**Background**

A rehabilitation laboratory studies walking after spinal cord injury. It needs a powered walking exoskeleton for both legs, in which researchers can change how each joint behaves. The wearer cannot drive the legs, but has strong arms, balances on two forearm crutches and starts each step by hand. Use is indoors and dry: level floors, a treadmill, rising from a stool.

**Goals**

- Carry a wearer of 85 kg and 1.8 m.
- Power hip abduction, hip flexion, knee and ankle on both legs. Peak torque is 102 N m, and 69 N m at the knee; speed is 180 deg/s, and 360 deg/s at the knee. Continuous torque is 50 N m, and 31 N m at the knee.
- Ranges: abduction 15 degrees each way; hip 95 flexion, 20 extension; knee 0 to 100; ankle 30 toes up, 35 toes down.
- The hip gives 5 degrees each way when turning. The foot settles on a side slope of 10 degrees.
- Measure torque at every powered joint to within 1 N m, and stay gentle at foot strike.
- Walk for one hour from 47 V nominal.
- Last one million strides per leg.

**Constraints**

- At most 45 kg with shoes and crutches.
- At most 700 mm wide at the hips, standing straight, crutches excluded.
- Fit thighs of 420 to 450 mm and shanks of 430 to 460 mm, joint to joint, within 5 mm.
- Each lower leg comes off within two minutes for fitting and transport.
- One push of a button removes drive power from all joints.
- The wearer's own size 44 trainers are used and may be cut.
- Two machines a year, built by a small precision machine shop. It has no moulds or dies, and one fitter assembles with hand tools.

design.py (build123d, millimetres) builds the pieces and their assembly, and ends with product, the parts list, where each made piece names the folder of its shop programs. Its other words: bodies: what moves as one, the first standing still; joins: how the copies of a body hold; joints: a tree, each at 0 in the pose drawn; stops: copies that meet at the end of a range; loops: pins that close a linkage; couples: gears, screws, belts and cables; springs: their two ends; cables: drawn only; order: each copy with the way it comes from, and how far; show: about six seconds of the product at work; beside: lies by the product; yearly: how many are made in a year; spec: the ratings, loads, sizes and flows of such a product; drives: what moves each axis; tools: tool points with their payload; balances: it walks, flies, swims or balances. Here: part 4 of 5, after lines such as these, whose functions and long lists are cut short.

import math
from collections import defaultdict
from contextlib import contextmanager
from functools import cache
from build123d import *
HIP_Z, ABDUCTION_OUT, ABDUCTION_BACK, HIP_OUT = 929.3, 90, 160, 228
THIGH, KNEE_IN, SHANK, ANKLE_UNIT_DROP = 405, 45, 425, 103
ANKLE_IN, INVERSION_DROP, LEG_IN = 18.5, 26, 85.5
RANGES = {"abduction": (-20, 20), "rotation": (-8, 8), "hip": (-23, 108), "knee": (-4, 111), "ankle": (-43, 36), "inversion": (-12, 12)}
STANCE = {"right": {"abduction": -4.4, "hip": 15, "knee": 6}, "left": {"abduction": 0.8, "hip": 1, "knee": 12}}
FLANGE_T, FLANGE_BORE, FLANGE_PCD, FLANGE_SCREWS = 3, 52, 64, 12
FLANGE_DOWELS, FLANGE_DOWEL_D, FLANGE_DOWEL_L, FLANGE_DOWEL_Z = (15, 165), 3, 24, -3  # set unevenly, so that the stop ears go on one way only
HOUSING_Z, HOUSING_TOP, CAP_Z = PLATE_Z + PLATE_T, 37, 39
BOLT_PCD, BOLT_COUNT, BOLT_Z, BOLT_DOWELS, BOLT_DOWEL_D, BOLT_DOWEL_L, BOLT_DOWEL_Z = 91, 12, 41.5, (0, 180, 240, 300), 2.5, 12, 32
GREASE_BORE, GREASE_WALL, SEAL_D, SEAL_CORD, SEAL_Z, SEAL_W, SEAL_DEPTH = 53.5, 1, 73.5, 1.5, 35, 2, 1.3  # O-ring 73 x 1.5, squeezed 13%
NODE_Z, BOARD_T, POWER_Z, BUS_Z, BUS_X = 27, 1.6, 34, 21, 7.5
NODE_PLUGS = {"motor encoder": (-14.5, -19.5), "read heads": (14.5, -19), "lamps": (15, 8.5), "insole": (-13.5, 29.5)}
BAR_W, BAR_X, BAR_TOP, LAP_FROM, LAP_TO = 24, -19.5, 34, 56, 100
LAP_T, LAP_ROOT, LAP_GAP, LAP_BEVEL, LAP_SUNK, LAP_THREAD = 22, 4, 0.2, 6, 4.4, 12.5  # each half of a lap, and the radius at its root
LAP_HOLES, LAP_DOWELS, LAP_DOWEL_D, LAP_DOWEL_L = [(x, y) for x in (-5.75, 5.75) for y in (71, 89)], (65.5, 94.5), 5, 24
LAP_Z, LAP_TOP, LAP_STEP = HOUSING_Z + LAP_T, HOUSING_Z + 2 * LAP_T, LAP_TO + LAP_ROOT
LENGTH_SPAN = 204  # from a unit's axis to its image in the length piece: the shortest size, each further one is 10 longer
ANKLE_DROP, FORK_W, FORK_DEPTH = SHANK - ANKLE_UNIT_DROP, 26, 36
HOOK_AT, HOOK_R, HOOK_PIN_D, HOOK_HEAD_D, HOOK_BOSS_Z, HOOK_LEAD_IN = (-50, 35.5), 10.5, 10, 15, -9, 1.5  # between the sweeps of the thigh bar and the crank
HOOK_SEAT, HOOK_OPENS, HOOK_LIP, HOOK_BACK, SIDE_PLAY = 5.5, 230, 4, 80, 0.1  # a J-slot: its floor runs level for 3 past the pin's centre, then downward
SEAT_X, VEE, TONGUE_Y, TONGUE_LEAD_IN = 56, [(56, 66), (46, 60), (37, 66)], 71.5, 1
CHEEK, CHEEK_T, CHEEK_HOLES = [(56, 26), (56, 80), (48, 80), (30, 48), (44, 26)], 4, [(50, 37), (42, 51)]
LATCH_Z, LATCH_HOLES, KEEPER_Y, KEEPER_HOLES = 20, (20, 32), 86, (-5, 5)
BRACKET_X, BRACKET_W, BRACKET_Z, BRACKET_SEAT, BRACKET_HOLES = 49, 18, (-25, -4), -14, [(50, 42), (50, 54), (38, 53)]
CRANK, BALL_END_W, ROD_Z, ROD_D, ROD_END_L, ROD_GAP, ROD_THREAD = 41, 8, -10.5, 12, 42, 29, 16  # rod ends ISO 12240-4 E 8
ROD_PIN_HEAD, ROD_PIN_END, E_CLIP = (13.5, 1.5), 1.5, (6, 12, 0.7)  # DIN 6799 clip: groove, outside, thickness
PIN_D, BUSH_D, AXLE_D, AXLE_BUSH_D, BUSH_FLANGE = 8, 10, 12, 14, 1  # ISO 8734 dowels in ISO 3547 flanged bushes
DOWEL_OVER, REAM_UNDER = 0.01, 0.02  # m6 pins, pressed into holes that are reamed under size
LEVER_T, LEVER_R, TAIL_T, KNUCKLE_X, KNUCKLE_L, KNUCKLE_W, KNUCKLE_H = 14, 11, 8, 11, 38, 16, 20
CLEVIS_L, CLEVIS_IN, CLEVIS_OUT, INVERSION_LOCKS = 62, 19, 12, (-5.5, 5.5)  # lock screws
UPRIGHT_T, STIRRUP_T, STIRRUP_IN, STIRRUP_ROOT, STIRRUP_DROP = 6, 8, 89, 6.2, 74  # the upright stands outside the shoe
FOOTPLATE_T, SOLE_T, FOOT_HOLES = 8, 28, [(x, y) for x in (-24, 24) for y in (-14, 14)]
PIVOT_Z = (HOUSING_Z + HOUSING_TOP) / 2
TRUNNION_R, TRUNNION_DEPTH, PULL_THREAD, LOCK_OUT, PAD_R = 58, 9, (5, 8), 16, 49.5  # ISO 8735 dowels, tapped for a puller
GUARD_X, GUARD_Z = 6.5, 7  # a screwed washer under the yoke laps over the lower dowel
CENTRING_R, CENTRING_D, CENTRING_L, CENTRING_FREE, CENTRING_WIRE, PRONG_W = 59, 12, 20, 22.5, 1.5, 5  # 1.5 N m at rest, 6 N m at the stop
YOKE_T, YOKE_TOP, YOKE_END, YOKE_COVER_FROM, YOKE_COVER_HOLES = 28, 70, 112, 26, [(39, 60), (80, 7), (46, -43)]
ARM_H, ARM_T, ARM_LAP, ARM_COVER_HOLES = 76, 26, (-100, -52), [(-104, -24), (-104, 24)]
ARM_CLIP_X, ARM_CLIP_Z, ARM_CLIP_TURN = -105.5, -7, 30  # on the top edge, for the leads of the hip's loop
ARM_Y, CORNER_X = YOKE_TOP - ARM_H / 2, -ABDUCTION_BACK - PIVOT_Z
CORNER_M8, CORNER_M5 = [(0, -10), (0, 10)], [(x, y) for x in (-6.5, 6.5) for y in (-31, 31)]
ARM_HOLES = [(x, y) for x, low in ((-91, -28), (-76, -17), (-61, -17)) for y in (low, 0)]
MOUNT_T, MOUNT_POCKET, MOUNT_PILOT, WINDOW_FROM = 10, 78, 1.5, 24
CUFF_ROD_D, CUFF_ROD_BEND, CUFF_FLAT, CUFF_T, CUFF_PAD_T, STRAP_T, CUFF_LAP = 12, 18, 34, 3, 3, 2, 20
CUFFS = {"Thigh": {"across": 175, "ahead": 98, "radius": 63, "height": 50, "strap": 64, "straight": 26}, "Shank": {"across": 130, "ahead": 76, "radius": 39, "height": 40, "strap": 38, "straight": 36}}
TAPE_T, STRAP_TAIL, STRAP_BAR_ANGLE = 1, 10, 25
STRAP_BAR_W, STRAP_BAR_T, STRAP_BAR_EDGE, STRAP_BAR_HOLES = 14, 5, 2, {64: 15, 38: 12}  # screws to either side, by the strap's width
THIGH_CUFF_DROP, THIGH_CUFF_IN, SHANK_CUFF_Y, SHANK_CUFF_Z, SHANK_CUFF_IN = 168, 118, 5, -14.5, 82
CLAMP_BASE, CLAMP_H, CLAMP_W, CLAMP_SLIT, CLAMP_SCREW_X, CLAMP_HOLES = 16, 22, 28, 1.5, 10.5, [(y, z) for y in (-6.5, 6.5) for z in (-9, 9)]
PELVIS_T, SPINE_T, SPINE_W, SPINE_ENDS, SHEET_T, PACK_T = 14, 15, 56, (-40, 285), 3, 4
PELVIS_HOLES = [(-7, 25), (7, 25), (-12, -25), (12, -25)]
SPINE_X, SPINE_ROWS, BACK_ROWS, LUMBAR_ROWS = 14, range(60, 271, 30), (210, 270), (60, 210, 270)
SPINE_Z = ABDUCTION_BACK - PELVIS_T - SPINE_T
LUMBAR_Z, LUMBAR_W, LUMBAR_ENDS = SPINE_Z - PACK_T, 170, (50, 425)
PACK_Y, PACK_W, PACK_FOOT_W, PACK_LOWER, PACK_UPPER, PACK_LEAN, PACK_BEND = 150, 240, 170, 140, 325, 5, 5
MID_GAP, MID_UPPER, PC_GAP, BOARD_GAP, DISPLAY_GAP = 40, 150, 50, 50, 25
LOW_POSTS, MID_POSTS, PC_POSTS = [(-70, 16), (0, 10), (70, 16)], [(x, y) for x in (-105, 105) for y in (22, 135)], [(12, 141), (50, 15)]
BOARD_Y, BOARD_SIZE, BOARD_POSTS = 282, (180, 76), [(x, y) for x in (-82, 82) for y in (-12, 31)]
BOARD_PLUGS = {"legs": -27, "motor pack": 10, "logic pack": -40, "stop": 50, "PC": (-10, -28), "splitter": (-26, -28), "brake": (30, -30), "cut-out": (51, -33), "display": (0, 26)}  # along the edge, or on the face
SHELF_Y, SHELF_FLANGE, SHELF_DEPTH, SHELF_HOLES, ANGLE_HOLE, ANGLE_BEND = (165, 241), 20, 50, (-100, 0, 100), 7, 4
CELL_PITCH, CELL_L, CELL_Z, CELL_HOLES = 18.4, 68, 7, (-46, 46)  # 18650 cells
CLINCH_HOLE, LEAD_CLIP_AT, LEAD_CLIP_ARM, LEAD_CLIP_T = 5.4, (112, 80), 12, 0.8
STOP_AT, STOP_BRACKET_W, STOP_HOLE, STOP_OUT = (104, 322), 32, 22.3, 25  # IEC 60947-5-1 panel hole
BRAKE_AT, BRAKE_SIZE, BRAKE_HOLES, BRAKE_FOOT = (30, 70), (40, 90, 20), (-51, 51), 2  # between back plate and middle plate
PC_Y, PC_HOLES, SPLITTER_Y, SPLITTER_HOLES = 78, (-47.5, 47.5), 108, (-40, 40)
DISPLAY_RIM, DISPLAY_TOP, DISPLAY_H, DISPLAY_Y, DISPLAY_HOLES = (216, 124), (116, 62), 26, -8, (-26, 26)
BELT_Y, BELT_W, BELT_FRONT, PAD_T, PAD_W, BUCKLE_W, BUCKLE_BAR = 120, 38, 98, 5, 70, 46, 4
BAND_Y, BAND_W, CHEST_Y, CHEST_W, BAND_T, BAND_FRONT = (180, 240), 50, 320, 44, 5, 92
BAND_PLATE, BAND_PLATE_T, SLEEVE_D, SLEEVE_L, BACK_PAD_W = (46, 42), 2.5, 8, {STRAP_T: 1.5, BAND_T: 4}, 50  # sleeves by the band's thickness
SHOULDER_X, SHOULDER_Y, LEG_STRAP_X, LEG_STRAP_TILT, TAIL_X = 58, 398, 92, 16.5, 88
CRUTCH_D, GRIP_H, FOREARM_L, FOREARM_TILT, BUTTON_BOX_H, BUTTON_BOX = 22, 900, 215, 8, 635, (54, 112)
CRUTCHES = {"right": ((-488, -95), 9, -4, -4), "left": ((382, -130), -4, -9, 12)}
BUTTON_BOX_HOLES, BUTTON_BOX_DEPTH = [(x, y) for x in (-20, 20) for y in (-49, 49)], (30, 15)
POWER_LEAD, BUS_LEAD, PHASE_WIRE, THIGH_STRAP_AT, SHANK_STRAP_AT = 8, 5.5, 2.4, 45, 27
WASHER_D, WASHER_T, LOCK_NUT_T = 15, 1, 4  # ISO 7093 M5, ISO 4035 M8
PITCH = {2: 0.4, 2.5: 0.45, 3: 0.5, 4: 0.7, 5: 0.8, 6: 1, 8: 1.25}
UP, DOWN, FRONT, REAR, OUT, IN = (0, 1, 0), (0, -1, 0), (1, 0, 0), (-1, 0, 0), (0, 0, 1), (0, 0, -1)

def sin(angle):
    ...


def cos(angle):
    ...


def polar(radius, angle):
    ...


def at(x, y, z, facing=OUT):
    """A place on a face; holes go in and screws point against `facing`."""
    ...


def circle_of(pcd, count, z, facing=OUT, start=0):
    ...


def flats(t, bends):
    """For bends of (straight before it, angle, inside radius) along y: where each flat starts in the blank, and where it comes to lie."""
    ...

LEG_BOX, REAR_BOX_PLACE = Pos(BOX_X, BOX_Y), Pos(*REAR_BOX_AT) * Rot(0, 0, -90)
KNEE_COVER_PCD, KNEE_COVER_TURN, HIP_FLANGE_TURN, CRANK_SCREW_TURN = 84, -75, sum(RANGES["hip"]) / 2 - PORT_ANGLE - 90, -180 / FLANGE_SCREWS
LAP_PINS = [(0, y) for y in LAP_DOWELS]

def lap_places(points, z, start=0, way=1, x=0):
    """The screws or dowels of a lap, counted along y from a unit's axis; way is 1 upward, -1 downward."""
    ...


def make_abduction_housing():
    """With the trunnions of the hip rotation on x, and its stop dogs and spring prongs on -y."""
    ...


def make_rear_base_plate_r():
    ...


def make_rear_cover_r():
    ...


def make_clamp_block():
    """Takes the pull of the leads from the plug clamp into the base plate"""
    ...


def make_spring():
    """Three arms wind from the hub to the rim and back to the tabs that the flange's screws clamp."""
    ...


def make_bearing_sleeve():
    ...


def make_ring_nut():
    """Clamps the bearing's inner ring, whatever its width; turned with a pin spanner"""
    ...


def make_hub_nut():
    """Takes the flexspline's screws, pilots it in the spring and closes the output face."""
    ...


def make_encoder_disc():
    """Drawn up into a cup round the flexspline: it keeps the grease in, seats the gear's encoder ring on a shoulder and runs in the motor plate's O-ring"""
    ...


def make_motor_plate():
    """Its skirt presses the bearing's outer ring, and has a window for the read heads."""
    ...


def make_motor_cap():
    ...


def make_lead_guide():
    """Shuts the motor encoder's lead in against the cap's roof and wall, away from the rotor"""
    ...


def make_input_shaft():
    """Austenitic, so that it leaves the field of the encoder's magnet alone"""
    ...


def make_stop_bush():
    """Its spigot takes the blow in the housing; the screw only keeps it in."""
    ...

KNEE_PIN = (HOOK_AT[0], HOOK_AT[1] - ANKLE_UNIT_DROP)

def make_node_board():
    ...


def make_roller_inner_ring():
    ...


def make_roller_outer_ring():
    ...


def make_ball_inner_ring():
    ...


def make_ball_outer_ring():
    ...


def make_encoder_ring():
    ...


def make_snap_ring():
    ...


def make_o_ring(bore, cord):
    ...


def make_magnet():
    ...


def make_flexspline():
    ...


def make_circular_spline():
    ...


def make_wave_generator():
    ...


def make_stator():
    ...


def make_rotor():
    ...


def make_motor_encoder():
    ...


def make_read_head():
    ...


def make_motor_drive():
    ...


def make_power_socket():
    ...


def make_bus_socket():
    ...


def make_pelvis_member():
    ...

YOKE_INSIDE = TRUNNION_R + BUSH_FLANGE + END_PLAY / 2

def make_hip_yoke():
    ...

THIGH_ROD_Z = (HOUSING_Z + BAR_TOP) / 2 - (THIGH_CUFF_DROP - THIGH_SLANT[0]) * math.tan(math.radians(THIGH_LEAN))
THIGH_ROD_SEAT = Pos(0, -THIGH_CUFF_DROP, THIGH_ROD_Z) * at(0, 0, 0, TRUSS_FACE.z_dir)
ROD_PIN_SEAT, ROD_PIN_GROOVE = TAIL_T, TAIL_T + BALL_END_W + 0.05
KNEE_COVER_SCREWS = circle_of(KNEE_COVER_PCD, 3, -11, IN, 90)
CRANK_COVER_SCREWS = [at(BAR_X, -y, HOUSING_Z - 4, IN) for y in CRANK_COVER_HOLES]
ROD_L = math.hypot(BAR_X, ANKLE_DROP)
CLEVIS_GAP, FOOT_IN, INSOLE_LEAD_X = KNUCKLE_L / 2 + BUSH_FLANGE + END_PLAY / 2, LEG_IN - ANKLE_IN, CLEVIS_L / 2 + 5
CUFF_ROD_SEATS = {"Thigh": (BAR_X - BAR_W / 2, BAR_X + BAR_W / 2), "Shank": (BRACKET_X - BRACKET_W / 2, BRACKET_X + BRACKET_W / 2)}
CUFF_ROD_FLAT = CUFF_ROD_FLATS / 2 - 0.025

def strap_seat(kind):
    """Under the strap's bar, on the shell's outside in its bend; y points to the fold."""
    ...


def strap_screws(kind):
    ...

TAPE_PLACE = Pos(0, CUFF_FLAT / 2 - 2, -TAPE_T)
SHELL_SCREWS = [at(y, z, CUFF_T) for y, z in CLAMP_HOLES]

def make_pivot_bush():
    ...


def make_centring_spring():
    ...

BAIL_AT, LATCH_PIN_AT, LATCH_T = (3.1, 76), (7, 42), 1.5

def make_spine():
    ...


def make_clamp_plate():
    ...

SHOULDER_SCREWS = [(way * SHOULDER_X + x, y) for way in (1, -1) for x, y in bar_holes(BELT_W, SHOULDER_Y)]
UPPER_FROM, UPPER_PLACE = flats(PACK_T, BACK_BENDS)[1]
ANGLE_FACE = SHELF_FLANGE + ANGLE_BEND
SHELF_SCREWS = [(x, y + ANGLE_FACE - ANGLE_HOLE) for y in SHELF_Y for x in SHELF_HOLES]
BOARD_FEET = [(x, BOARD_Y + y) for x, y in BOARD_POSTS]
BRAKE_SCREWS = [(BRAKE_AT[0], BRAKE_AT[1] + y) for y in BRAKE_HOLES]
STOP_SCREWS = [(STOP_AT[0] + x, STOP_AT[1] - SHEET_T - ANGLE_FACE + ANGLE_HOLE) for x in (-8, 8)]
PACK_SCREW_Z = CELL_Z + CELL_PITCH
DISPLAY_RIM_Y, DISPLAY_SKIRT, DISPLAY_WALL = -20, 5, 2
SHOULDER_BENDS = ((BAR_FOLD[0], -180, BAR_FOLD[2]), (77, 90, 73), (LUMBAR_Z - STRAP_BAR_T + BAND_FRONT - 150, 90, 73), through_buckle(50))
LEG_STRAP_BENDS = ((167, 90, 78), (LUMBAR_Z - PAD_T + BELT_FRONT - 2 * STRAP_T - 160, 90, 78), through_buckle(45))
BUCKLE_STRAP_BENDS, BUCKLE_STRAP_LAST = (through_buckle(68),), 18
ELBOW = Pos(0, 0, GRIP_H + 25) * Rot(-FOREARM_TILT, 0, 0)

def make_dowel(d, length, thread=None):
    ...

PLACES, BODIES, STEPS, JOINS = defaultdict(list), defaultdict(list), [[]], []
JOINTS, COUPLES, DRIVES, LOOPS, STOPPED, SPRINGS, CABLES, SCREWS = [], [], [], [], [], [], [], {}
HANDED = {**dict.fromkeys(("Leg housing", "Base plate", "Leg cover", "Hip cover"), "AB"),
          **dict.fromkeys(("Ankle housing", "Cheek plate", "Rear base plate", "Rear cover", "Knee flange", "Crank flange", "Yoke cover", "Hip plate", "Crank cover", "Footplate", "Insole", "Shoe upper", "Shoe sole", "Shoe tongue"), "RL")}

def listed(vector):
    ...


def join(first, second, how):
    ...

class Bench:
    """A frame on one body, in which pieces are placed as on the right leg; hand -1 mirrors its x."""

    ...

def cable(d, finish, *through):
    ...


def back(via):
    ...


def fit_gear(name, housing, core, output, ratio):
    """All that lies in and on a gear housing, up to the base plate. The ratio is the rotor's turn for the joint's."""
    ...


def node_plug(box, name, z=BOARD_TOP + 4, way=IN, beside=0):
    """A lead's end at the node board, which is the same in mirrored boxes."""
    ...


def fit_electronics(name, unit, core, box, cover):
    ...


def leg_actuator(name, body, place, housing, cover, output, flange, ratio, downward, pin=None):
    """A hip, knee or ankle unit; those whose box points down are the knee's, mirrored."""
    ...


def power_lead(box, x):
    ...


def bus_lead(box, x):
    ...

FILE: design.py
# ---------------------------------------------------------------- leg
def fit_cuff(kind, side, rod, inward, strap_at):
    """The rod's frame is on its straight run; the leg's axis lies so far inward."""
    cuff = CUFFS[kind]
    bar = rod.newest(kind + " cuff rod")
    join(rod.put("Cable strap", Pos(cuff["ahead"], 0, -strap_at), way=None, in_place="tied"), bar, "tie")  # on the shank its tail also takes in the two leads
    clamp = rod.on(Pos(cuff["ahead"], 0, -inward))
    front = clamp.on(Plane((-CLAMP_BASE, 0, 0), x_dir=UP, z_dir=REAR).location)
    with clamp.group(f"{side} {kind.lower()} cuff", IN, 120):
        join(clamp.put("Cuff clamp"), bar, "clamp")
        shell = front.put(kind + " shell")
        front.screws("Countersunk screw", 4, 8, SHELL_SCREWS)
        join(shell, front.put(kind + " hook tape", TAPE_PLACE, way=(0, 1, -1)), "glue")
        seat = front.on(strap_seat(kind))
        seat.put(kind + " strap", Pos(0, -STRAP_TAIL), way=FRONT)
        seat.put(f"Strap bar {cuff['strap']}", Pos(0, 0, STRAP_T), way=FRONT)
        front.screws("Countersunk screw", 4, 10, strap_screws(kind))
        join(shell, front.put(kind + " pad", Pos(0, 0, CUFF_T)), "glue")
    clamp.screws("Cap screw", 5, 16, [at(CLAMP_SCREW_X, CLAMP_H / 2 - 4, 0, UP)])


def fit_lap(bar, tongue, start, way):
    """Four screws close a lap, and two dowels take the joint's torque across it; they are tight in the tongue, and the outer half slides off them."""
    bar.screws("Cap screw", 4, 25, lap_places(LAP_HOLES, LAP_TOP - LAP_SUNK, start, way))
    join(tongue, bar.driven_in("Dowel 5x24", lap_places(LAP_PINS, LAP_Z - LAP_DOWEL_L / 2, start, way), 36), "press")


def fit_cuff_rod(kind, rod):
    """The flats keep the rod from turning, and the washer on its end from pulling out."""
    end = at(CUFF_ROD_SEATS[kind][0], 0, 0, REAR)
    rod.put(kind + " cuff rod", way=FRONT)
    rod.driven_in("Rod washer", [end], 10)
    rod.screws("Button screw", 5, 10, [end * Pos(0, 0, WASHER_T)])


# two clips under one screw, their loops to either side of it
ARM_CLIPS = [Plane((ARM_CLIP_X, YOKE_TOP + 2 * LEAD_CLIP_T * k, ARM_CLIP_Z), x_dir=OUT, z_dir=UP).location * Rot(0, 0, 180 * k - ARM_CLIP_TURN) for k in (0, 1)]


def fit_hip(side, pelvis):
    """The abduction unit, the yoke of the hip rotation, the side arm and the hip plate."""
    name, angle = side + " abduction", STANCE[side]["abduction"]
    centre = pelvis.on(Pos(-ABDUCTION_BACK, 0, ABDUCTION_OUT))
    centre.hinge(name, side + " rear unit", REAR, RANGES["abduction"], angle)
    output = centre.on(Rot(0, -90, 0) * Rot(0, 0, 90))
    unit = centre.on(Rot(-angle, 0, 0) * Rot(0, -90, 0), side + " rear unit")
    core, box = unit.on(Rot(0, 0, 90)), unit.on(REAR_BOX_PLACE)
    pivot = unit.on(Pos(0, 0, PIVOT_Z) * Rot(0, 90, 0))
    yoke = pivot.on(body=side + " hip arm")
    hip = yoke.on(Pos(-CORNER_X, 0, HIP_OUT - ABDUCTION_OUT))
    arm = hip.on(Pos(0, ARM_Y, 0))
    with unit.group(side + " hip", OUT, 120):
        housing = core.put("Abduction housing")
        fit_gear(name, unit, core, output, 100)
        with yoke.group(side + " yoke", OUT, 100):
            fork = yoke.put("Hip yoke")
            join(fork, yoke.driven_in("Pivot bush", [at(0, -way[1] * YOKE_INSIDE, 0, way) for way in (UP, DOWN)], 14), "press")
            spring = yoke.put("Centring spring", at(-CENTRING_L / 2, 0, CENTRING_R, FRONT), way=IN, travel=40)
        join(housing, pivot.driven_in("Dowel 8x20", [at(0, way[1] * (TRUNNION_R - TRUNNION_DEPTH), 0, way) for way in (UP, DOWN)], 26), "press")
        yoke.screws("Set screw", 6, 10, [at(0, -YOKE_TOP + 0.5, LOCK_OUT, DOWN)])  # drawn free; four turns put its tip into the housing and lock the pivot
        guard = at(GUARD_X * yoke.hand, -YOKE_TOP, GUARD_Z, DOWN)  # it keeps the lower dowel from dropping out; the upper one lies under the rear box
        yoke.driven_in("Rod washer", [guard], 10)
        yoke.screws("Button screw", 5, 10, [guard * Pos(0, 0, WASHER_T)])
        fit_electronics(name, unit, core, box, "Rear cover")
        output.put("Abduction flange", way=IN)
        for face in (yoke.on(Pos(-YOKE_T / 2, 0, 0) * Rot(0, -90, 0)), yoke.on(Pos(YOKE_T / 2, 0, 0) * Rot(0, 90, 0), flip=True)):
            face.put("Yoke cover")
            face.screws("Button screw", 4, 10, [at(x, y, 4) for x, y in YOKE_COVER_HOLES])
        arm.put("Side arm")
        arm.screws("Cap screw", 8, 25, [at(CORNER_X + x, y, -14) for x, y in CORNER_M8])
        arm.screws("Cap screw", 5, 25, [at(CORNER_X + x, y, -8) for x, y in CORNER_M5])
        hip.put("Hip plate", way=FRONT)
        arm.screws("Cap screw", 6, 16, [at(x, y, -6.5) for x, y in ARM_HOLES])
        arm.put("Arm cover")
        arm.screws("Countersunk screw", 3, 10, [at(x, y, 4) for x, y in ARM_COVER_HOLES])
        for clip, place in zip(("Lead clip", "Bus clip"), ARM_CLIPS):
            hip.on(place).on(Rot(0, 0, 180 * (hip.hand < 0))).put(clip, travel=20)
        hip.on(ARM_CLIPS[1]).screws("Button screw", 4, 10, [Pos(0, 0, 2 * LEAD_CLIP_T)])
    output.screws("Countersunk screw", 3, 30, circle_of(FLANGE_PCD, FLANGE_SCREWS, -MOUNT_T, IN))
    pivot.hinge(side + " rotation", yoke.body, UP, RANGES["rotation"])
    STOPPED.extend({"joint": side + " rotation", "at": limit, "between": fork + housing} for limit in RANGES["rotation"])
    SPRINGS.append({"copy": spring[0], "from": [pivot.body, pivot.point(-CENTRING_L / 2, 0, CENTRING_R)], "to": [yoke.body, yoke.point(CENTRING_L / 2, 0, CENTRING_R)], "window": True})
    return hip, box


def fit_thigh(side, hip):
    stance = STANCE[side]
    thigh = hip.on(Rot(0, 0, stance["hip"]), side + " thigh")
    knee = thigh.on(Pos(0, -THIGH, -KNEE_IN))
    shank = knee.on(Rot(0, 0, -stance["knee"]), side + " shank")
    flange, bar, rod = hip.on(Rot(0, 0, HIP_FLANGE_TURN)), thigh.on(Pos(BAR_X, 0)), thigh.on(Pos(0, -THIGH_CUFF_DROP, THIGH_ROD_Z))
    splice = knee.on(Pos(BAR_X, 0))
    hip.hinge(side + " hip", thigh.body, OUT, RANGES["hip"], stance["hip"])
    knee.hinge(side + " knee", shank.body, IN, RANGES["knee"], stance["knee"])
    with thigh.group(side + " thigh", OUT, 220):
        with thigh.group(side + " hip unit"):
            hip_box = leg_actuator(side + " hip", thigh, Location(), "Leg housing", "Hip cover", flange, "Hip flange", -100, downward=True)
        link = bar.put("Thigh bar")
        fit_lap(bar, thigh.on(flip=True).newest("Leg housing"), 0, -1)
        splice.put("Length piece")
        fit_lap(splice, link, LENGTH_SPAN, -1)
        with knee.group(side + " knee unit", REAR, 1, path=[knee.way((0, 0, -1)), knee.way((0, -160, 0))]):
            knee_box = leg_actuator(side + " knee", knee, Location(), "Leg housing", "Leg cover", shank, "Knee flange", 50, downward=False, pin=("Hook pin", [at(*KNEE_PIN, HOUSING_Z)]))
            shank.screws("Countersunk screw", 3, 25, circle_of(FLANGE_PCD, FLANGE_SCREWS, -FLANGE_T, IN))
            cover = shank.on(Rot(0, 0, KNEE_COVER_TURN))
            cover.put("Knee cover", way=IN)
            cover.screws("Countersunk screw", 3, 12, KNEE_COVER_SCREWS)
        fit_lap(splice, knee.newest("Leg housing"), 0, 1)
        fit_cuff_rod("Thigh", rod)
        bar.screws("Set screw", 8, 8, [THIGH_ROD_SEAT * Pos(0, 0, CUFF_ROD_D / 2 + 8)])
        fit_cuff("Thigh", side, rod, THIGH_CUFF_IN + THIGH_ROD_Z, THIGH_STRAP_AT)
    flange.screws("Countersunk screw", 3, 30, circle_of(FLANGE_PCD, FLANGE_SCREWS, -MOUNT_T, IN), travel=100)
    return thigh, shank, hip_box, knee_box


def fit_shank(side, shank):
    stance = STANCE[side]
    dorsal, name = stance["knee"] - stance["hip"], side + " ankle"
    unit = shank.on(Pos(0, -ANKLE_UNIT_DROP))
    crank, bar, axle = unit.on(Rot(0, 0, dorsal), side + " crank"), unit.on(Pos(BAR_X, 0)), unit.on(Pos(BAR_X, -ANKLE_DROP, -ANKLE_IN))
    lever = axle.on(Rot(0, 0, dorsal), side + " ankle lever")
    crank_pin, lever_pin = crank.on(Pos(-CRANK, 0, ROD_Z)), lever.on(Pos(-CRANK, 0, ROD_Z + ANKLE_IN))
    rod = crank_pin.on(Rot(0, 0, 180 - dorsal + math.degrees(math.atan2(BAR_X, ANKLE_DROP))), side + " push rod")
    knuckle = lever.on(Pos(KNUCKLE_X, -INVERSION_DROP))
    foot = knuckle.on(Rot(stance["abduction"], 0, 0), side + " foot")
    sole = foot.on(Plane((0, STIRRUP_T - STIRRUP_DROP, -FOOT_IN), x_dir=FRONT, z_dir=UP).location)
    swing = 15
    hook = {"at": shank.point(*KNEE_PIN), "axis": shank.axis(IN), "angle": swing}
    unhook = [unit.way((*polar(length, angle - swing), 0)) for length, angle in ((HOOK_SEAT, 0), (HOOK_R, HOOK_OPENS - 180), (120, HOOK_OPENS - 270))]
    with unit.group(side + " shank", FRONT, 1, path=unhook, turn=hook):
        with unit.group(name + " unit"):
            box = leg_actuator(name, unit, Location(), "Ankle housing", "Leg cover", crank, "Crank flange", 100, downward=True, pin=("Rod pin", [at(-CRANK, 0, FLANGE_T - ROD_PIN_HEAD[1])]))
            crank.screws("Countersunk screw", 3, 25, circle_of(FLANGE_PCD, FLANGE_SCREWS, -FLANGE_T, IN, CRANK_SCREW_TURN))
        bar.put("Length piece", Pos(0, -LENGTH_SPAN))
        fit_lap(bar, unit.newest("Ankle housing"), 0, -1)
        link = bar.put("Shank bar", way=IN)
        fit_lap(bar, link, -LENGTH_SPAN, 1)
        with rod.group(side + " push rod", IN):
            along = rod.on(at(0, 0, 0, UP))
            along.put("Push rod")
            for end, pin, way in ((Location(), crank_pin, DOWN), (Pos(0, ROD_L) * Rot(0, 0, 180), lever_pin, UP)):
                with rod.group(f"{pin.body} rod end", way, 20):
                    rod.step(rod.lay("Rod end", end) + pin.lay("Rod end ball"))
                    if pin is lever_pin:  # the length is set here; the upper end, which has no room for a nut, is set in threadlocker
                        rod.on(end).put("Lock nut", at(0, ROD_GAP - LOCK_NUT_T, 0, UP), way=UP, travel=20)
        with axle.group(name + " lever", DOWN):
            arm = lever.put("Ankle lever")
            join(arm, lever.driven_in("Axle bush", [at(0, 0, way[2] * LEVER_T / 2, way) for way in (OUT, IN)], 10), "press")
            join(arm, knuckle.driven_in("Pivot bush", [at(way[0] * KNUCKLE_L / 2, 0, 0, way) for way in (FRONT, REAR)], 14), "press")
        join(link, axle.driven_in("Dowel 12x26", [at(0, 0, -FORK_W / 2)], 30), "press")
        join(arm, lever_pin.driven_in("Rod pin", [at(0, 0, -BALL_END_W / 2 - ROD_PIN_SEAT, IN)], 24), "press")
        clip = ROD_PIN_GROOVE - ROD_PIN_SEAT - BALL_END_W / 2
        crank_pin.put("E-clip", Pos(0, 0, -clip - E_CLIP[2]), way=DOWN, travel=12)
        lever_pin.put("E-clip", Pos(0, 0, clip), way=DOWN, travel=12)
        unit.put("Cuff bracket" + " L" * (side == "left"), way=IN)
        unit.screws("Cap screw", 6, 30, [at(x, y, BRACKET_SEAT, IN) for x, y in BRACKET_HOLES])
        unit.put("Cheek plate")
        unit.screws("Countersunk screw", 4, 12, [at(x, y, BAR_TOP + CHEEK_T) for x, y in CHEEK_HOLES])
        cuff = unit.on(Pos(0, SHANK_CUFF_Y, SHANK_CUFF_Z))
        fit_cuff_rod("Shank", cuff)
        cuff.screws("Set screw", 8, 8, [at(BRACKET_X, -CUFF_ROD_FLAT - 8, 0, DOWN)])
        unit.put("Crank cover", way=IN)
        unit.screws("Cap screw", 4, 12, CRANK_COVER_SCREWS)
        fit_cuff("Shank", side, cuff, SHANK_CUFF_IN + SHANK_CUFF_Z, SHANK_STRAP_AT)
        with foot.group(side + " foot", IN, 40):
            clevis = foot.put("Foot bracket")
            foot.screws("Set screw", 6, 8, [at(0, y, -CLEVIS_IN, IN) for y in INVERSION_LOCKS])  # drawn free; screwed in against the knuckle, they lock the hinge
            shoe = sole.on(Pos(0, 0, FOOTPLATE_T))
            shoe.step(shoe.lay("Shoe sole"), (0, 1, 0), 120)
            plate = sole.put("Footplate")
            sole.screws("Countersunk screw", 5, 16, [at(x, y, FOOTPLATE_T) for x, y in FOOT_HOLES])
            join(shoe.put("Insole"), plate, "glue")
        pin = foot.driven_in("Dowel 8x60", [at(-30, 0, 0, FRONT)], 64)
        join(clevis, pin, "press")
        brake = knuckle.screws("Set screw", 5, 6, [at(0, -(PIN_D + DOWEL_OVER) / 2 - 6, 0, DOWN)])
        shoe.step(shoe.lay("Shoe upper") + shoe.lay("Shoe tongue", Pos(12, 0)), None, in_place="opened")
    latch = unit.on(Pos(SEAT_X, 0, LATCH_Z))
    latch.step(latch.lay("Latch") + latch.lay("Keeper"), FRONT)
    latch.screws("Button screw", 3, 6, [at(LATCH_T, KEEPER_Y, z, FRONT) for z in KEEPER_HOLES])
    latch.screws("Button screw", 4, 6, [at(LATCH_T, y, 0, FRONT) for y in LATCH_HOLES])
    unit.hinge(name, crank.body, OUT, RANGES["ankle"], dorsal)
    crank_pin.hinge(side + " crank pin", rod.body, OUT)
    axle.hinge(name + " axle", lever.body, OUT)
    LOOPS.append({"between": [rod.body, lever.body], "at": lever_pin.point(), "axis": lever_pin.axis(OUT)})
    knuckle.hinge(side + " inversion", foot.body, FRONT, RANGES["inversion"], stance["abduction"], holds_by=brake + pin, after={side + " hip": 25, side + " knee": 45})
    STOPPED.extend({"joint": side + " inversion", "at": limit - stance["abduction"], "between": clevis + arm} for limit in RANGES["inversion"])
    return unit, foot, box


def fit_leg(side, pelvis):
    hip, rear_box = fit_hip(side, pelvis)
    thigh, shank, hip_box, knee_box = fit_thigh(side, hip)
    unit, foot, ankle_box = fit_shank(side, shank)
    shank_tie = (CUFFS["Shank"]["ahead"], SHANK_CUFF_Y, SHANK_CUFF_Z - SHANK_STRAP_AT)
    for d, finish, lead, x, s in ((POWER_LEAD, "black rubber", power_lead, 5.5, 0), (BUS_LEAD, "#6d4a7c plastic", bus_lead, BUS_X, 1)):
        way = 1 - 2 * s
        clipped = [hip.on(ARM_CLIPS[s]).via((LEAD_CLIP_ARM, way * y, LEAD_CLIP_T + d / 2), (0, way, 0)) for y in (-6, 6)]
        cable(d, finish, lead(rear_box, -x), hip.via((-172 + 10 * s, 114 - 4 * s, -22 - 14 * s), (1, -0.1, 0.4)), *clipped, hip.via((-84 + 12 * s, 66 + 9 * s, ARM_CLIP_Z + 35 - 18 * s), (0.5, -0.6 + 0.3 * s, 0.7)),
              hip.via((-80 + 12 * s, 20 + 10 * s, ARM_CLIP_Z + 60 - 12 * s), (-0.1, -1, 0.4)), hip.via((-92 + 8 * s, -70, 72 - 14 * s), (0.1, -1, 0.1)),
              thigh.via((-50, -205 + 8 * s, 66 - 16 * s), (0.8, -0.6, -0.2)), back(lead(hip_box, -x)))
        cable(d, finish, lead(hip_box, x), back(lead(knee_box, -x)))
        cable(d, finish, lead(knee_box, x), thigh.via((52, 197 - THIGH, -20 - 12 * s), (1, 0, -0.4)), thigh.via((76, 160 - THIGH, -38 - 12 * s), (0, -1, -0.3)), thigh.via((48 + 8 * s, 20 - THIGH, -66 - 6 * s), DOWN),
              unit.via((shank_tie[0] + 12, shank_tie[1], shank_tie[2] + 4 - 8 * s), DOWN), unit.via((78, -150, -14 - 8 * s), (-0.1, -1, 0.2)), unit.via((52, -198 - 6 * s, 12 - 10 * s), (-0.8, 0, 0.6)),
              back(lead(ankle_box, x)))
    bed = STIRRUP_T + FOOTPLATE_T - STIRRUP_DROP
    cable(2, "black rubber", foot.via((INSOLE_LEAD_X, bed + 1, 30.5 - FOOT_IN), (0, -0.5, 1)), *[foot.via((INSOLE_LEAD_X, bed - 2, z - FOOT_IN), OUT) for z in (37, 47)],
          foot.via((INSOLE_LEAD_X, bed + 8, -13), UP), foot.via((39, -16, -15), UP),
          unit.via((62, 17 - ANKLE_DROP, -14), (1, 0.6, 0.5)), unit.via((88, 54 - ANKLE_DROP, 4), UP), unit.via((58, 82 - ANKLE_DROP, 10), (-1, 0.1, 0)), unit.via((16, 94 - ANKLE_DROP, 12), (-1, 0.8, 0)), unit.via((-3, -185, 17), UP),  # a loop that pays out as the toes go down
          ankle_box.via((-23, 42, 17), DOWN), ankle_box.via((-18, NODE_PLUGS["insole"][1], 17), FRONT), node_plug(ankle_box, "insole", NODE_Z - 4, (1, 0, 1)))
    return rear_box

# ---------------------------------------------------------------- trunk
def fit_backpack(trunk):
    lower = trunk.on(Pos(0, PACK_Y, SPINE_Z + SPINE_T))
    upper = lower.on(UPPER_PLACE * Pos(0, UPPER_FROM))
    middle = PACK_T + MID_GAP
    outer = middle + PACK_T + PC_GAP
    board_z = PACK_T + BOARD_GAP

    def clinched(angle, points):
        join(angle, upper.put("Clinch nut", *[Pos(x, y, PACK_T + SHEET_T) for x, y in points], travel=10), "press")

    def spacers(bench, length, points):
        bench.put(f"Spacer {length}", *[Pos(x, y, PACK_T) for x, y in points])
        bench.screws("Button screw", 4, 10, [at(x, y, 0, IN) for x, y in points])

    with lower.group("backpack", OUT, 60):
        lower.put("Back plate")
        for y, pack in zip(SHELF_Y, ("Motor battery", "Logic battery")):
            with upper.group(pack.lower()):
                clinched(upper.put("Shelf", Pos(0, y + ANGLE_FACE, PACK_T) * Rot(0, 0, 180)), [(x, y + ANGLE_FACE - ANGLE_HOLE) for x in SHELF_HOLES])
                upper.put(pack, Plane((0, y, PACK_T + CELL_Z), x_dir=REAR, z_dir=UP).location, way=UP)
                upper.screws("Button screw", 4, 8, [at(x, y - SHEET_T, PACK_T + PACK_SCREW_Z, DOWN) for x in CELL_HOLES])
        with upper.group("stop button"):
            clinched(upper.put("Stop bracket", Pos(STOP_AT[0], STOP_AT[1] - SHEET_T - ANGLE_FACE, PACK_T)), STOP_SCREWS)
            upper.put("Stop button", at(*STOP_AT, PACK_T + STOP_OUT, UP), way=UP)
            upper.put("Stop contacts", at(STOP_AT[0], STOP_AT[1] - SHEET_T, PACK_T + STOP_OUT, UP), way=DOWN)
        upper.screws("Button screw", 4, 10, [at(x, y, 0, IN) for x, y in SHELF_SCREWS + STOP_SCREWS])
        for clip in (Pos(*LEAD_CLIP_AT, PACK_T), Pos(-LEAD_CLIP_AT[0], LEAD_CLIP_AT[1], PACK_T) * Rot(0, 0, 180)):
            upper.put("Lead clip", clip)
            upper.screws("Button screw", 4, 6, [clip * Pos(0, 0, 2 * LEAD_CLIP_T)])
        upper.put("Brake resistor", Pos(*BRAKE_AT, PACK_T))
        upper.screws("Button screw", 4, 6, [at(x, y, PACK_T + BRAKE_FOOT) for x, y in BRAKE_SCREWS])
        spacers(lower, MID_GAP, LOW_POSTS)
        spacers(upper, MID_GAP, MID_POSTS)
        spacers(upper, BOARD_GAP, BOARD_FEET)
        board = upper.on(Pos(0, BOARD_Y, board_z))
        board.put("Power board")
        board.driven_in(f"Standoff {DISPLAY_GAP}", [at(x, y, BOARD_T) for x, y in BOARD_POSTS], 20)
        hood = board.on(Pos(0, 0, BOARD_T + DISPLAY_GAP))
        hood.put("Display cover")
        hood.screws("Cap screw", 4, 10, [at(x, y, 3) for x, y in BOARD_POSTS])
        hood.put("Display", Pos(0, DISPLAY_Y, DISPLAY_H - DISPLAY_SKIRT))
        hood.driven_in("Cover screw", [at(x, DISPLAY_Y, DISPLAY_H - DISPLAY_SKIRT + 2.5) for x in DISPLAY_HOLES], 14)
    trunk.screws("Button screw", 5, 12, [at(x, y, SPINE_Z + SPINE_T + PACK_T) for x in (-SPINE_X, SPINE_X) for y in BACK_ROWS])
    with lower.group("computer"):
        lower.put("Middle plate", Pos(0, 0, middle))
        lower.put("Bus splitter", Pos(0, SPLITTER_Y, middle), way=IN)
        lower.screws("Button screw", 4, 10, [at(x, SPLITTER_Y, middle + PACK_T) for x in SPLITTER_HOLES])
        upper.put("Computer", Pos(0, PC_Y, middle + PACK_T))
        upper.screws("Button screw", 3, 10, [at(x, PC_Y, middle, IN) for x in PC_HOLES])
        spacers(upper.on(Pos(0, 0, middle)), PC_GAP, PC_POSTS)
    lower.screws("Button screw", 4, 10, [at(x, y, middle + PACK_T) for x, y in LOW_POSTS])
    upper.driven_in(f"Standoff {PC_GAP}", [at(x, y, middle + PACK_T) for x, y in MID_POSTS], 20)
    upper.put("PC plate", Pos(0, 0, outer))
    upper.screws("Countersunk screw", 4, 12, [at(x, y, outer + PACK_T) for x, y in MID_POSTS + PC_POSTS])
    return lower, upper, board


def fit_harness(trunk):
    def round_body(y, z=LUMBAR_Z):
        return Plane((0, y, z), x_dir=UP, z_dir=IN).location

    def clamped(y, t):
        """The band plate squeezes the band until it seats on the sleeves."""
        xs, seat = (-SPINE_X, SPINE_X), LUMBAR_Z - SLEEVE_L[t]
        trunk.put(f"Spacer sleeve {SLEEVE_L[t]}", *[Pos(x, y, seat) for x in xs], way=IN, travel=20)
        trunk.put("Band plate", Pos(0, y, seat - BAND_PLATE_T), way=IN, travel=20)
        trunk.screws("Button screw", 5, 20, [at(x, y, seat - BAND_PLATE_T, IN) for x in xs])
        if y > SPINE_ENDS[1]:
            trunk.put("Strap nut", *[Pos(x, y, SPINE_Z) for x in xs], travel=14)

    def buckled(name, piece, place, bends, way):
        """A strap, the buckle at its front end, and the short strap on that buckle's other bar."""
        start, flat = flats(STRAP_T, bends)[-2]
        middle = place * flat * Pos(0, start + bends[-1][0] + BUCKLE_W / 2)
        with trunk.group(name, way):
            trunk.put("Buckle", middle * Rot(180, 0, 90))
            return (trunk.put(piece, place, way=None, in_place="threaded"),
                    trunk.put("Buckle strap", middle * Rot(0, 0, 180) * Pos(0, -BUCKLE_W / 2 - BUCKLE_STRAP_BENDS[0][0]), way=None, in_place="threaded"))

    trunk.put("Lumbar plate", Pos(0, 0, LUMBAR_Z), way=IN)
    trunk.screws("Button screw", 5, 10, [at(x, y, LUMBAR_Z, IN) for x in (-SPINE_X, SPINE_X) for y in LUMBAR_ROWS])
    with trunk.group("belt", IN):
        trunk.put("Buckle", at(0, BELT_Y, -BELT_FRONT, IN))
        belt = trunk.put("Pelvis belt", round_body(BELT_Y), way=None, in_place="threaded")
        pad = trunk.put("Pelvis pad", round_body(BELT_Y, LUMBAR_Z - STRAP_T), way=UP)
        join(belt, pad, "sew")
    clamped(BELT_Y, STRAP_T)
    bands = []
    for piece, y, tabs in zip(("Waist band", "Waist band", "Chest band"), (*BAND_Y, CHEST_Y), ((0, -41), (41, -41), ())):
        band = trunk.put(piece, round_body(y), way=IN)
        bands += band
        clamped(y, BAND_T)
        join(band, trunk.put("Band flap", at(0, y, BAND_T - BAND_FRONT), travel=20), "sew")  # flaps and tabs are sewn to one end, and take the other with hook-and-loop
        for x in tabs:
            join(band, trunk.put("Band tab", at(x, y, -BAND_FRONT, IN), way=IN), "sew")
    join(bands, trunk.put("Back pad", *[Pos(way * ((BAND_PLATE[0] + BACK_PAD_W) / 2 + 2), 0, LUMBAR_Z - BAND_T - PAD_T) for way in (1, -1)], way=IN, travel=20), "sew")
    shoulders = [Plane((x, SHOULDER_Y + STRAP_TAIL, LUMBAR_Z - STRAP_T), x_dir=REAR, z_dir=OUT).location for x in (-SHOULDER_X, SHOULDER_X)]
    for k, place in enumerate(shoulders):
        join(bands[-1:], buckled(f"shoulder strap {k + 1}", "Shoulder strap", place, SHOULDER_BENDS, UP)[1], "sew")
    for way in (1, -1):
        trunk.put(f"Strap bar {BELT_W}", Pos(way * SHOULDER_X, SHOULDER_Y, LUMBAR_Z - STRAP_T - STRAP_BAR_T), way=(way, 0, 0), travel=45)
    trunk.screws("Button screw", 4, 10, [at(x, y, SPINE_Z) for x, y in SHOULDER_SCREWS])
    for way, tail in ((1, 24), (-1, -6)):
        top = Pos(way * LEG_STRAP_X, BELT_Y + 25, LUMBAR_Z - STRAP_T - PAD_T) * Rot(0, 0, -way * LEG_STRAP_TILT)
        strap, short = buckled(f"leg strap {way}", "Leg strap", top * Plane.XY.rotated((180, 0, 0)).location, LEG_STRAP_BENDS, DOWN)
        join(strap, pad, "sew")
        join(belt, short + trunk.put("Belt tail", Pos(way * TAIL_X, BELT_Y + 15, -BELT_FRONT - BUCKLE_BAR - 2 * STRAP_T) * Rot(0, 0, -tail) * Pos(0, -65), way=IN), "sew")


def fit_crutch(side):
    (x, y), sideways, forward, turn = CRUTCHES[side]
    lean = math.hypot(sideways, forward)
    crutch = Bench(Pos(x, y, max(12 * sin(lean) - 0.5 * cos(lean), 0)) * Rot(forward, sideways, turn), "pelvis")
    button = at(0, -120, GRIP_H, DOWN)
    with crutch.group(side + " crutch", DOWN):
        tube, grip, *_ = crutch.step(crutch.lay("Crutch tube") + crutch.lay("Crutch grip") + crutch.lay("Crutch tip") + crutch.lay("Crutch cuff", ELBOW * Pos(0, 0, FOREARM_L - 20)))
        join([grip], crutch.driven_in("Step button" if side == "right" else "Grip plug", [button], 20), "press")
        if side == "right":
            box = crutch.on(Plane((0, 0, BUTTON_BOX_H), x_dir=FRONT, z_dir=DOWN).location)
            with box.group("button box"):
                half = box.put("Button box")
                join(half, box.put("Button node", way=IN), "glue")
            lid = box.on(Rot(0, 180, 0))
            join([tube], half + lid.put("Button box lid"), "clamp")
            lid.driven_in("Cover screw", [at(x, y, 3) for x, y in BUTTON_BOX_HOLES], 30)
    return crutch


def fit_trunk_leads(lower, upper, board, rear_boxes, crutch):
    edge, top, level, port = BOARD_SIZE[0] / 2 - 2, BOARD_SIZE[1] / 2 - 2, BOARD_T + 4, SPLITTER_Y - 20
    clip = (LEAD_CLIP_AT[0] + LEAD_CLIP_ARM, LEAD_CLIP_AT[1], PACK_T + LEAD_CLIP_T + POWER_LEAD / 2)
    for way, box in zip((1, -1), rear_boxes):
        cable(POWER_LEAD, "black rubber", board.via((way * edge, BOARD_PLUGS["legs"], level), (way, 0, 0)), upper.via((way * 126, 238, 54), DOWN), upper.via((way * 127, 150, 22), (0, -1, -0.3)),
              *[upper.via((way * clip[0], clip[1] + y, clip[2]), DOWN) for y in (6, -6)], lower.via((way * 185, 122, 24), (way, -1, 0.4)),
              lower.via((way * 255, 15, 64), (0, -1, 0.15)), back(power_lead(box, 5.5)))  # a loop that bends on 4 diameters or more over the whole abduction
        cable(BUS_LEAD, "#6d4a7c plastic", lower.via((way * 36, port, 30), DOWN), lower.via((way * 90, 48, 26), (way, -0.1, 0)), lower.via((way * 180, 38, 34), (way, -0.2, 0.2)),
              lower.via((way * 230, -18, 44), (0, -1, 0.1)), back(bus_lead(box, BUS_X)))
    cable(POWER_LEAD, "red rubber", upper.via((-119.6, SHELF_Y[0] + 50, 38.6), REAR), upper.via((-146, 250, 46), UP), board.via((-edge, BOARD_PLUGS["motor pack"], level), FRONT))
    cable(4, "red rubber", upper.via((-36.8, SHELF_Y[1] + CELL_L, 22), UP), upper.via((-38, 338, 38), OUT), board.via((BOARD_PLUGS["logic pack"], top, level), DOWN))
    cable(3, "red rubber", upper.via((STOP_AT[0] - 13.5, 298, PACK_T + STOP_OUT), REAR), upper.via((72, 316, 29), UP), upper.via((58, 336, 41), OUT), board.via((BOARD_PLUGS["stop"], top, level), DOWN))
    cable(3, "black rubber", board.via((*BOARD_PLUGS["PC"], level), OUT), upper.via((-10, 243, 71), DOWN), upper.via((-10, PC_Y + 55.5, 71), DOWN))
    cable(3, "black rubber", board.via((*BOARD_PLUGS["splitter"], level), OUT), upper.via((-26, 243, 71), DOWN), upper.via((-26, 166, 71), DOWN), upper.via((-26, 155.5, 60), IN), upper.via((-26, 155.5, 38), IN),
          upper.via((-26, 143, 25), DOWN), lower.via((-26, SPLITTER_Y + 22, 28), DOWN))
    for d, plug, x in ((4, "brake", BRAKE_AT[0]), (3, "cut-out", BRAKE_AT[0] + 10)):
        cable(d, "black rubber", board.via((*BOARD_PLUGS[plug], level), OUT), upper.via((x, 233, 72), DOWN), upper.via((x, 169, 72), DOWN), upper.via((x, 155.5, 59), IN), upper.via((x, 155.5, 32), IN),
              upper.via((x, 141, PACK_T + 14), DOWN), upper.via((x, BRAKE_AT[1] + BRAKE_SIZE[1] / 2, PACK_T + 14), DOWN))
    cable(BUS_LEAD, "#6d4a7c plastic", upper.via((-14, PC_Y - 55.5, 68), DOWN), lower.via((-14, 70, 66), DOWN), lower.via((-14, 50, 46), IN), lower.via((-13, 69, 28), UP), lower.via((-12, port, 30), UP))
    cable(2, "black rubber", board.via((*BOARD_PLUGS["display"], level), OUT), board.via((0, DISPLAY_Y, BOARD_T + DISPLAY_GAP + DISPLAY_H - DISPLAY_SKIRT - 6), OUT))
    front = BUTTON_BOX_DEPTH[0] - 10
    lid = BUTTON_BOX_H + BUTTON_BOX[1] / 2
    cable(3, "red rubber", lower.via((12, port, 30), DOWN), lower.via((60, 36, 20), (1, -0.2, -0.1)), lower.via((130, 28, 12), (1, -0.2, -0.2)), lower.via((270, -5, -20), (1, -0.4, -0.5)), crutch.via((0, 70, GRIP_H + 20), (0, -0.2, -1)),
          crutch.via((32, 10, GRIP_H - 130), (0, -0.4, -1)),
          crutch.via((15, -front, lid + 20), IN), crutch.via((15, -front, lid - 21), IN))
    for x in (-0.8, 0.8):
        cable(1.5, "red rubber", crutch.via((x, -105, GRIP_H - 6), (0, 1, -0.5)), crutch.via((x - 8, -36, GRIP_H - 50), (0, 0.3, -1)), crutch.via((x - 15, -front, lid + 20), IN), crutch.via((x - 15, -front, lid - 21), IN))


def fit_all():
    trunk = Bench(Plane((0, 0, HIP_Z), x_dir=(-1, 0, 0), z_dir=(0, 1, 0)).location, "pelvis")
    right = Plane((0, 0, HIP_Z), x_dir=(0, -1, 0), z_dir=(-1, 0, 0)).location
    trunk.put("Pelvis member", Pos(0, 0, ABDUCTION_BACK))
    trunk.put("Spine", Pos(0, 0, SPINE_Z), way=IN)
    trunk.put("Clamp plate", Pos(0, 0, ABDUCTION_BACK))
    trunk.screws("Button screw", 6, 30, [at(x, y, ABDUCTION_BACK + SHEET_T) for x, y in PELVIS_HOLES])
    world = Bench(Location(), "pelvis")
    rear_boxes = [fit_leg(side, world.on(flip=side == "left").on(right)) for side in STANCE]
    fit_harness(trunk)
    pack = fit_backpack(trunk)
    crutch = fit_crutch("right")
    fit_crutch("left")
    fit_trunk_leads(*pack, rear_boxes, crutch)


fit_all()


def made(name, material, finish):
    return name, {"folder": name.lower().replace(" ", "_"), "material": material, "finish": finish}


def bought(name, what, material, finish, grams, **more):
    return name, {"bought": what, "material": material, "finish": finish, "grams": grams, **more}


def threads(d, places, depth, male=False, pitch=None):
    return [{"male": male, "d": d, "pitch": pitch or PITCH[d], "from": listed(p.position), "to": listed((p * Pos(0, 0, -depth)).position)} for p in places]


def both(name):
    return [f"{name} {hand}" for hand in HANDED[name]] if name in HANDED else [name]


AL7075, AL6061, AL5052, STAINLESS, STEEL = "aluminium 7075-T6", "aluminium 6061-T6", "aluminium 5052-H32", "stainless steel 304", "alloy steel 42CrMo4"
BLACK, GREY, BRIGHT, NYLON = "#222225 anodised", "#55565a anodised", "aluminium", "#262628 plastic"
WEB_GREY, WEB_BLACK = "#7d8088 fabric", "#1e1e21 fabric"
MADE = [(AL7075, BLACK, ("Leg housing", "Ankle housing", "Abduction housing", "Cheek plate", "Cuff bracket", "Cuff bracket L", "Lumbar plate", "Band plate", "Thigh shell", "Shank shell")),
        (AL7075, GREY, ("Side arm", "Hip plate", "Pelvis member", "Footplate")),
        (AL7075, BRIGHT, ("Motor plate", "Bearing sleeve", "Encoder disc", "Hip flange", "Abduction flange", "Thigh bar", "Shank bar", "Length piece", "Cuff clamp", "Foot bracket", "Base plate", "Rear base plate")),
        (AL6061, BLACK, ("Motor cap",)),
        (AL6061, BRIGHT, ("Clamp block",)),
        (AL5052, BRIGHT, ("Clamp plate", "Back plate", "Middle plate", "PC plate", "Shelf", "Stop bracket")),
        (STEEL, "blackened steel", ("Spring", "Hip yoke", "Hook pin", "Rod pin")),
        ("structural steel S355", "blackened steel", ("Spine",)),
        (STEEL, "nickel", ("Hub nut", "Stop bush", "Ankle lever", "Knee flange", "Crank flange", "Thigh cuff rod", "Shank cuff rod")),
        (STAINLESS, "stainless steel", ("Push rod", "Strap bar 64", "Strap bar 38")),
        ("stainless steel 303", "stainless steel", ("Input shaft", "Ring nut")),
        ("spring steel", "steel", ("Centring spring",)),
        ("PA12", NYLON, ("Leg cover", "Hip cover", "Rear cover", "Yoke cover", "Arm cover", "Knee cover", "Crank cover", "Lead guide", "Plug clamp")),
        ("PA12", "white plastic", ("Button box", "Button box lid")),
        ("resin", "clear", ("Display cover",)),
        ("FR4", "green plastic", ("Node board", "Power board")),
        ("fabric", WEB_GREY, ("Pelvis belt", "Band tab", "Belt tail")),
        ("fabric", WEB_BLACK, ("Thigh strap", "Shank strap", "Thigh hook tape", "Shank hook tape", "Shoulder strap", "Leg strap", "Buckle strap", "Waist band", "Chest band", "Band flap", "Pelvis pad", "Back pad", "Thigh pad", "Shank pad"))]
MOTOR, ROLLER, ROD_END = "brushless outrunner motor 87 x 21, 170 rpm/V, 48 V 520 W", "crossed roller bearing CRBS 708, sealed", "rod end ISO 12240-4 E 8, male M8, 12.9 kN"
LATCH, SHOE, CRUTCH, STOP = "toggle latch with sprung wire bail, safety catch and keeper, 3 kN", "trainer, size 44", "forearm crutch", "emergency stop button 22 mm, two NC contacts, 24 V 2 A"
BOUGHT = [
    bought("Stator", MOTOR, "steel", "copper", 135),
    bought("Rotor", MOTOR, "aluminium", BLACK, 105),
    *[piece for gear, ratio in (("", 100), ("knee ", 50)) for unit in [f"strain wave reducer set, size 20, long cup, high torque, {ratio}:1"] for piece in (
        bought((gear + "flexspline").capitalize(), unit, "steel", "steel", 45),
        bought((gear + "circular spline").capitalize(), unit, "steel", "steel", 105),
        bought((gear + "wave generator").capitalize(), unit, "steel", "steel", 130))],
    bought("Roller inner ring", ROLLER, "steel", "steel", 45),
    bought("Roller outer ring", ROLLER, "steel", "steel", 50),
    ("Ball inner ring", {"bought": "BEARING 6800"}),
    ("Ball outer ring", {"bought": "BEARING 6800"}),
    bought("Snap ring", "snap ring without lugs for bores, SB 19", "spring steel", "blackened steel", 0.8, flexible=True),
    ("O-ring", {"bought": "ORING 53x1"}),
    ("Grease seal", {"bought": "ORING 73x1.5"}),
    ("E-clip", {"bought": "DIN6799 6"}),
    bought("Magnet", "neodymium disc magnet 6 x 2.5, magnetised across its diameter", "steel", "nickel", 0.5),
    bought("Encoder ring", "magnetic encoder ring 78 x 72, absolute", "steel", "blackened steel", 14),
    bought("Read head", "read head for an absolute magnetic ring, 20 bits, 5 V 0.1 A", "FR4", "green plastic", 3),
    bought("Motor encoder", "on-axis magnetic encoder module, 14 bits, 5 V 20 mA", "FR4", "green plastic", 2),
    bought("Motor drive", "servo drive module, two EtherCAT ports with their transformers, 100 V 20 A, 40 A peak", "aluminium", "blue plastic", 55),
    bought("Power socket", "board socket with four through-hole legs, keyed, 2 power and 2 logic poles, 100 V 30 A", "PA6", "grey plastic", 6),
    bought("Power plug", "cable plug, keyed, 2 power and 2 logic poles, 100 V 30 A", "PA6", "black plastic", 9),
    bought("Bus socket", "twin board socket for industrial Ethernet with four through-hole legs, keyed", "PA6", "steel", 6),
    bought("Bus plug", "cable plug for industrial Ethernet, keyed", "PA6", "black plastic", 5),
    bought("Green lamp", "green LED, 5 mm, 2 V 10 mA", "PC", "#19e06a plastic", 0.3),
    bought("Red lamp", "red LED, 5 mm, 2 V 10 mA", "PC", "#e02020 plastic", 0.3),
    bought("Cover screw", "thread-forming countersunk screw for plastics 2.5 x 10", "steel", "blackened steel", 0.4, threads=threads(2.5, [at(0, 0, -1.6)], 8.4, True, -1.1)),
    bought("Latch", LATCH, "stainless steel", "stainless steel", 30),
    bought("Keeper", LATCH, "steel", "brass", 7),
    bought("Rod end", ROD_END, "steel", "zinc steel", 24, threads=threads(8, [at(0, ROD_END_L, 0, UP)], 22, True)),
    bought("Rod end ball", ROD_END, "steel", "steel", 5),
    ("Lock nut", {"bought": "ISO4035 M8"}),
    ("Strap nut", {"bought": "ISO4032 M5"}),
    ("Clinch nut", {"bought": "CLINCH M4"}),
    ("Clamp nut", {"bought": "ISO4032 M3"}),
    bought("Rod washer", "large washer ISO 7093 M5", "steel", "zinc steel", 1.2),
    *[bought(f"Spacer sleeve {length}", f"plain spacer for M5, 8 x {length}", "steel", "zinc steel", round(length * 0.22, 1)) for length in SLEEVE_L.values()],
    *[bought(f"Dowel {d}x{length}", f"hardened and ground dowel pin ISO 8734 {d} m6 x {length}", "steel", "steel", round(d * d * length * 0.0062, 1)) for d, length in ((BOLT_DOWEL_D, BOLT_DOWEL_L), (FLANGE_DOWEL_D, FLANGE_DOWEL_L), (5, 24), (8, 60), (12, 26))],
    bought("Dowel 8x20", "hardened and ground dowel pin with internal thread ISO 8735 8 m6 x 20", "steel", "steel", 7),
    bought("Pivot bush", "flanged plain bush ISO 3547 8 x 10 x 9.5, steel-backed PTFE", "steel", "zinc steel", 2.5),
    bought("Axle bush", "flanged plain bush ISO 3547 12 x 14 x 7, steel-backed PTFE", "steel", "zinc steel", 3),
    bought("Lead clip", "P-clip for an 8 mm cable", "PA6", "black plastic", 1),
    bought("Bus clip", "P-clip for a 5.5 mm cable", "PA6", "black plastic", 0.8),
    bought("Cable strap", "hook-and-loop cable strap", "fabric", "#c0282a fabric", 2),
    *[bought(name, "pressure insole, 5 V 10 mA", "foam", "white plastic", 25) for name in both("Insole")],
    *[bought(f"Shoe upper {hand}", f"{SHOE}, {side}", "fabric", "#26282c fabric", 130) for hand, side in zip("RL", STANCE)],
    *[bought(f"Shoe tongue {hand}", f"{SHOE}, {side}", "fabric", "#5fbfb4 fabric", 3) for hand, side in zip("RL", STANCE)],
    *[bought(f"Shoe sole {hand}", f"{SHOE}, {side}", "rubber", "#c4c8cc rubber", 170) for hand, side in zip("RL", STANCE)],
    bought("Motor battery", "lithium-ion battery pack 13S3P, 47 V 9 Ah 60 A, with protection and thermistor", "steel", "#2f9a22 plastic", 1840, threads=threads(4, [at(x, CELL_PITCH, 0, IN) for x in CELL_HOLES], 7)),
    bought("Logic battery", "lithium-ion battery pack 7S2P, 25 V 6 Ah 10 A, with protection and thermistor", "steel", "#2f9a22 plastic", 660, threads=threads(4, [at(x, CELL_PITCH, 0, IN) for x in CELL_HOLES], 7)),
    bought("Computer", "small PC, 12 to 30 V 40 W, with fan", "aluminium", "#3a3b3e paint", 620, threads=threads(3, [at(x, 0, 0, IN) for x in PC_HOLES], 7)),
    bought("Bus splitter", "EtherCAT junction, six ports, 24 V 5 W", "ABS", "#3a3b3e plastic", 170, threads=threads(4, [at(x, 0, 0) for x in SPLITTER_HOLES], 7)),
    bought("Brake resistor", "brake resistor in an aluminium housing, 4.7 ohm 100 W, 1 kW for 5 s, with a thermal cut-out (NC, 130 C, 24 V 1 A) and a lead for each", "aluminium", "aluminium", 150),
    bought("Display", "display with four keys, 5 V 0.1 A", "ABS", "#55565a plastic", 40),
    bought("Stop button", STOP, "PA6", "red plastic", 30, threads=threads(22, [at(0, 0, -1)], 11, True, 1)),
    bought("Stop contacts", STOP, "PA6", "black plastic", 25, threads=threads(22, [Location()], 11, False, 1)),
    *[bought(f"Standoff {length}", f"hexagon standoff M4 x {length}, male and female", "steel", "zinc steel", round(length * 0.32),
             threads=threads(4, [Location()], 8, True) + threads(4, [at(0, 0, length)], 10)) for length in (DISPLAY_GAP, PC_GAP)],
    *[bought(f"Spacer {length}", f"hexagon standoff M4 x {length}, female at both ends", "steel", "zinc steel", round(length * 0.3),
             threads=threads(4, [at(0, 0, 0, IN), at(0, 0, length)], 10)) for length in (MID_GAP, BOARD_GAP)],
    bought("Buckle", "side-release buckle for 38 mm webbing, with a ladder lock at each end", "acetal (POM)", "#8b9098 plastic", 22),
    bought("Crutch tube", CRUTCH, "aluminium", "aluminium", 260),
    bought("Crutch grip", CRUTCH, "PP", "#6d7378 plastic", 200),
    bought("Crutch cuff", CRUTCH, "PP", "#9aa4b0 plastic", 50),
    bought("Crutch tip", CRUTCH, "rubber", "#8a8d92 rubber", 40),
    bought("Step button", "push button, 12 mm, 24 V 0.1 A", "PA6", "red plastic", 5),
    bought("Grip plug", "end plug, 12 mm", "PP", "#8a8d92 plastic", 2),
    bought("Button node", "EtherCAT input node, 24 V 1 W", "FR4", "green plastic", 25),
]


def stride(**angles):
    drawn = {side: {**stance, "ankle": stance["knee"] - stance["hip"]} for side, stance in STANCE.items()}
    return {f"{side} {joint}": angle - drawn[side][joint] for joint, pair in angles.items() for side, angle in zip(STANCE, pair)}


if __name__ == "__main__":
    assembly = Compound(children=[
        *[place * make_pelvis_member() for place in PLACES["Pelvis member"]],  # Pelvis member
        *[place * make_spine() for place in PLACES["Spine"]],  # Spine
        *[place * make_clamp_plate() for place in PLACES["Clamp plate"]],  # Clamp plate
        *[place * make_abduction_housing() for place in PLACES["Abduction housing"]],  # Abduction housing
        *[place * make_bearing_sleeve() for place in PLACES["Bearing sleeve"]],  # Bearing sleeve
        *[place * make_encoder_ring() for place in PLACES["Encoder ring"]],  # Encoder ring
        *[place * make_dowel(3, 24) for place in PLACES["Dowel 3x24"]],  # Dowel 3x24
        *[place * make_roller_outer_ring() for place in PLACES["Roller outer ring"]],  # Roller outer ring
        *[place * make_roller_inner_ring() for place in PLACES["Roller inner ring"]],  # Roller inner ring
        *[place * make_ring_nut() for place in PLACES["Ring nut"]],  # Ring nut
        *[place * make_spring() for place in PLACES["Spring"]],  # Spring
        *[place * make_hub_nut() for place in PLACES["Hub nut"]],  # Hub nut
        *[place * make_encoder_disc() for place in PLACES["Encoder disc"]],  # Encoder disc
        *[place * make_flexspline() for place in PLACES["Flexspline"]],  # Flexspline
        *[place * make_read_head() for place in PLACES["Read head"]],  # Read head
        *[place * make_motor_plate() for place in PLACES["Motor plate"]],  # Motor plate
        *[place * make_dowel(2.5, 12) for place in PLACES["Dowel 2.5x12"]],  # Dowel 2.5x12
        *[place * make_ball_outer_ring() for place in PLACES["Ball outer ring"]],  # Ball outer ring
        *[place * make_ball_inner_ring() for place in PLACES["Ball inner ring"]],  # Ball inner ring
        *[place * make_snap_ring() for place in PLACES["Snap ring"]],  # Snap ring
        *[place * make_o_ring(53, 1) for place in PLACES["O-ring"]],  # O-ring
        *[place * make_circular_spline() for place in PLACES["Circular spline"]],  # Circular spline
        *[place * make_o_ring(73, SEAL_CORD) for place in PLACES["Grease seal"]],  # Grease seal
        *[place * make_stator() for place in PLACES["Stator"]],  # Stator
        *[place * make_input_shaft() for place in PLACES["Input shaft"]],  # Input shaft
        *[place * make_magnet() for place in PLACES["Magnet"]],  # Magnet
        *[place * make_wave_generator() for place in PLACES["Wave generator"]],  # Wave generator
        *[place * make_rotor() for place in PLACES["Rotor"]],  # Rotor
        *[place * make_rear_base_plate_r() for place in PLACES["Rear base plate R"]],  # Rear base plate R
        *[place * make_stop_bush() for place in PLACES["Stop bush"]],  # Stop bush
        *[place * make_hip_yoke() for place in PLACES["Hip yoke"]],  # Hip yoke
        *[place * make_pivot_bush() for place in PLACES["Pivot bush"]],  # Pivot bush
        *[place * make_centring_spring() for place in PLACES["Centring spring"]],  # Centring spring
        *[place * make_dowel(8, 20, PULL_THREAD) for place in PLACES["Dowel 8x20"]],  # Dowel 8x20
        *[place * make_clamp_block() for place in PLACES["Clamp block"]],  # Clamp block
        *[place * make_motor_drive() for place in PLACES["Motor drive"]],  # Motor drive
        *[place * make_node_board() for place in PLACES["Node board"]],  # Node board
        *[place * make_power_socket() for place in PLACES["Power socket"]],  # Power socket
        *[place * make_bus_socket() for place in PLACES["Bus socket"]],  # Bus socket
        *[place * make_motor_cap() for place in PLACES["Motor cap"]],  # Motor cap
        *[place * make_motor_encoder() for place in PLACES["Motor encoder"]],  # Motor encoder
        *[place * make_lead_guide() for place in PLACES["Lead guide"]],  # Lead guide
        *[place * make_rear_cover_r() for place in PLACES["Rear cover R"]],  # Rear cover R
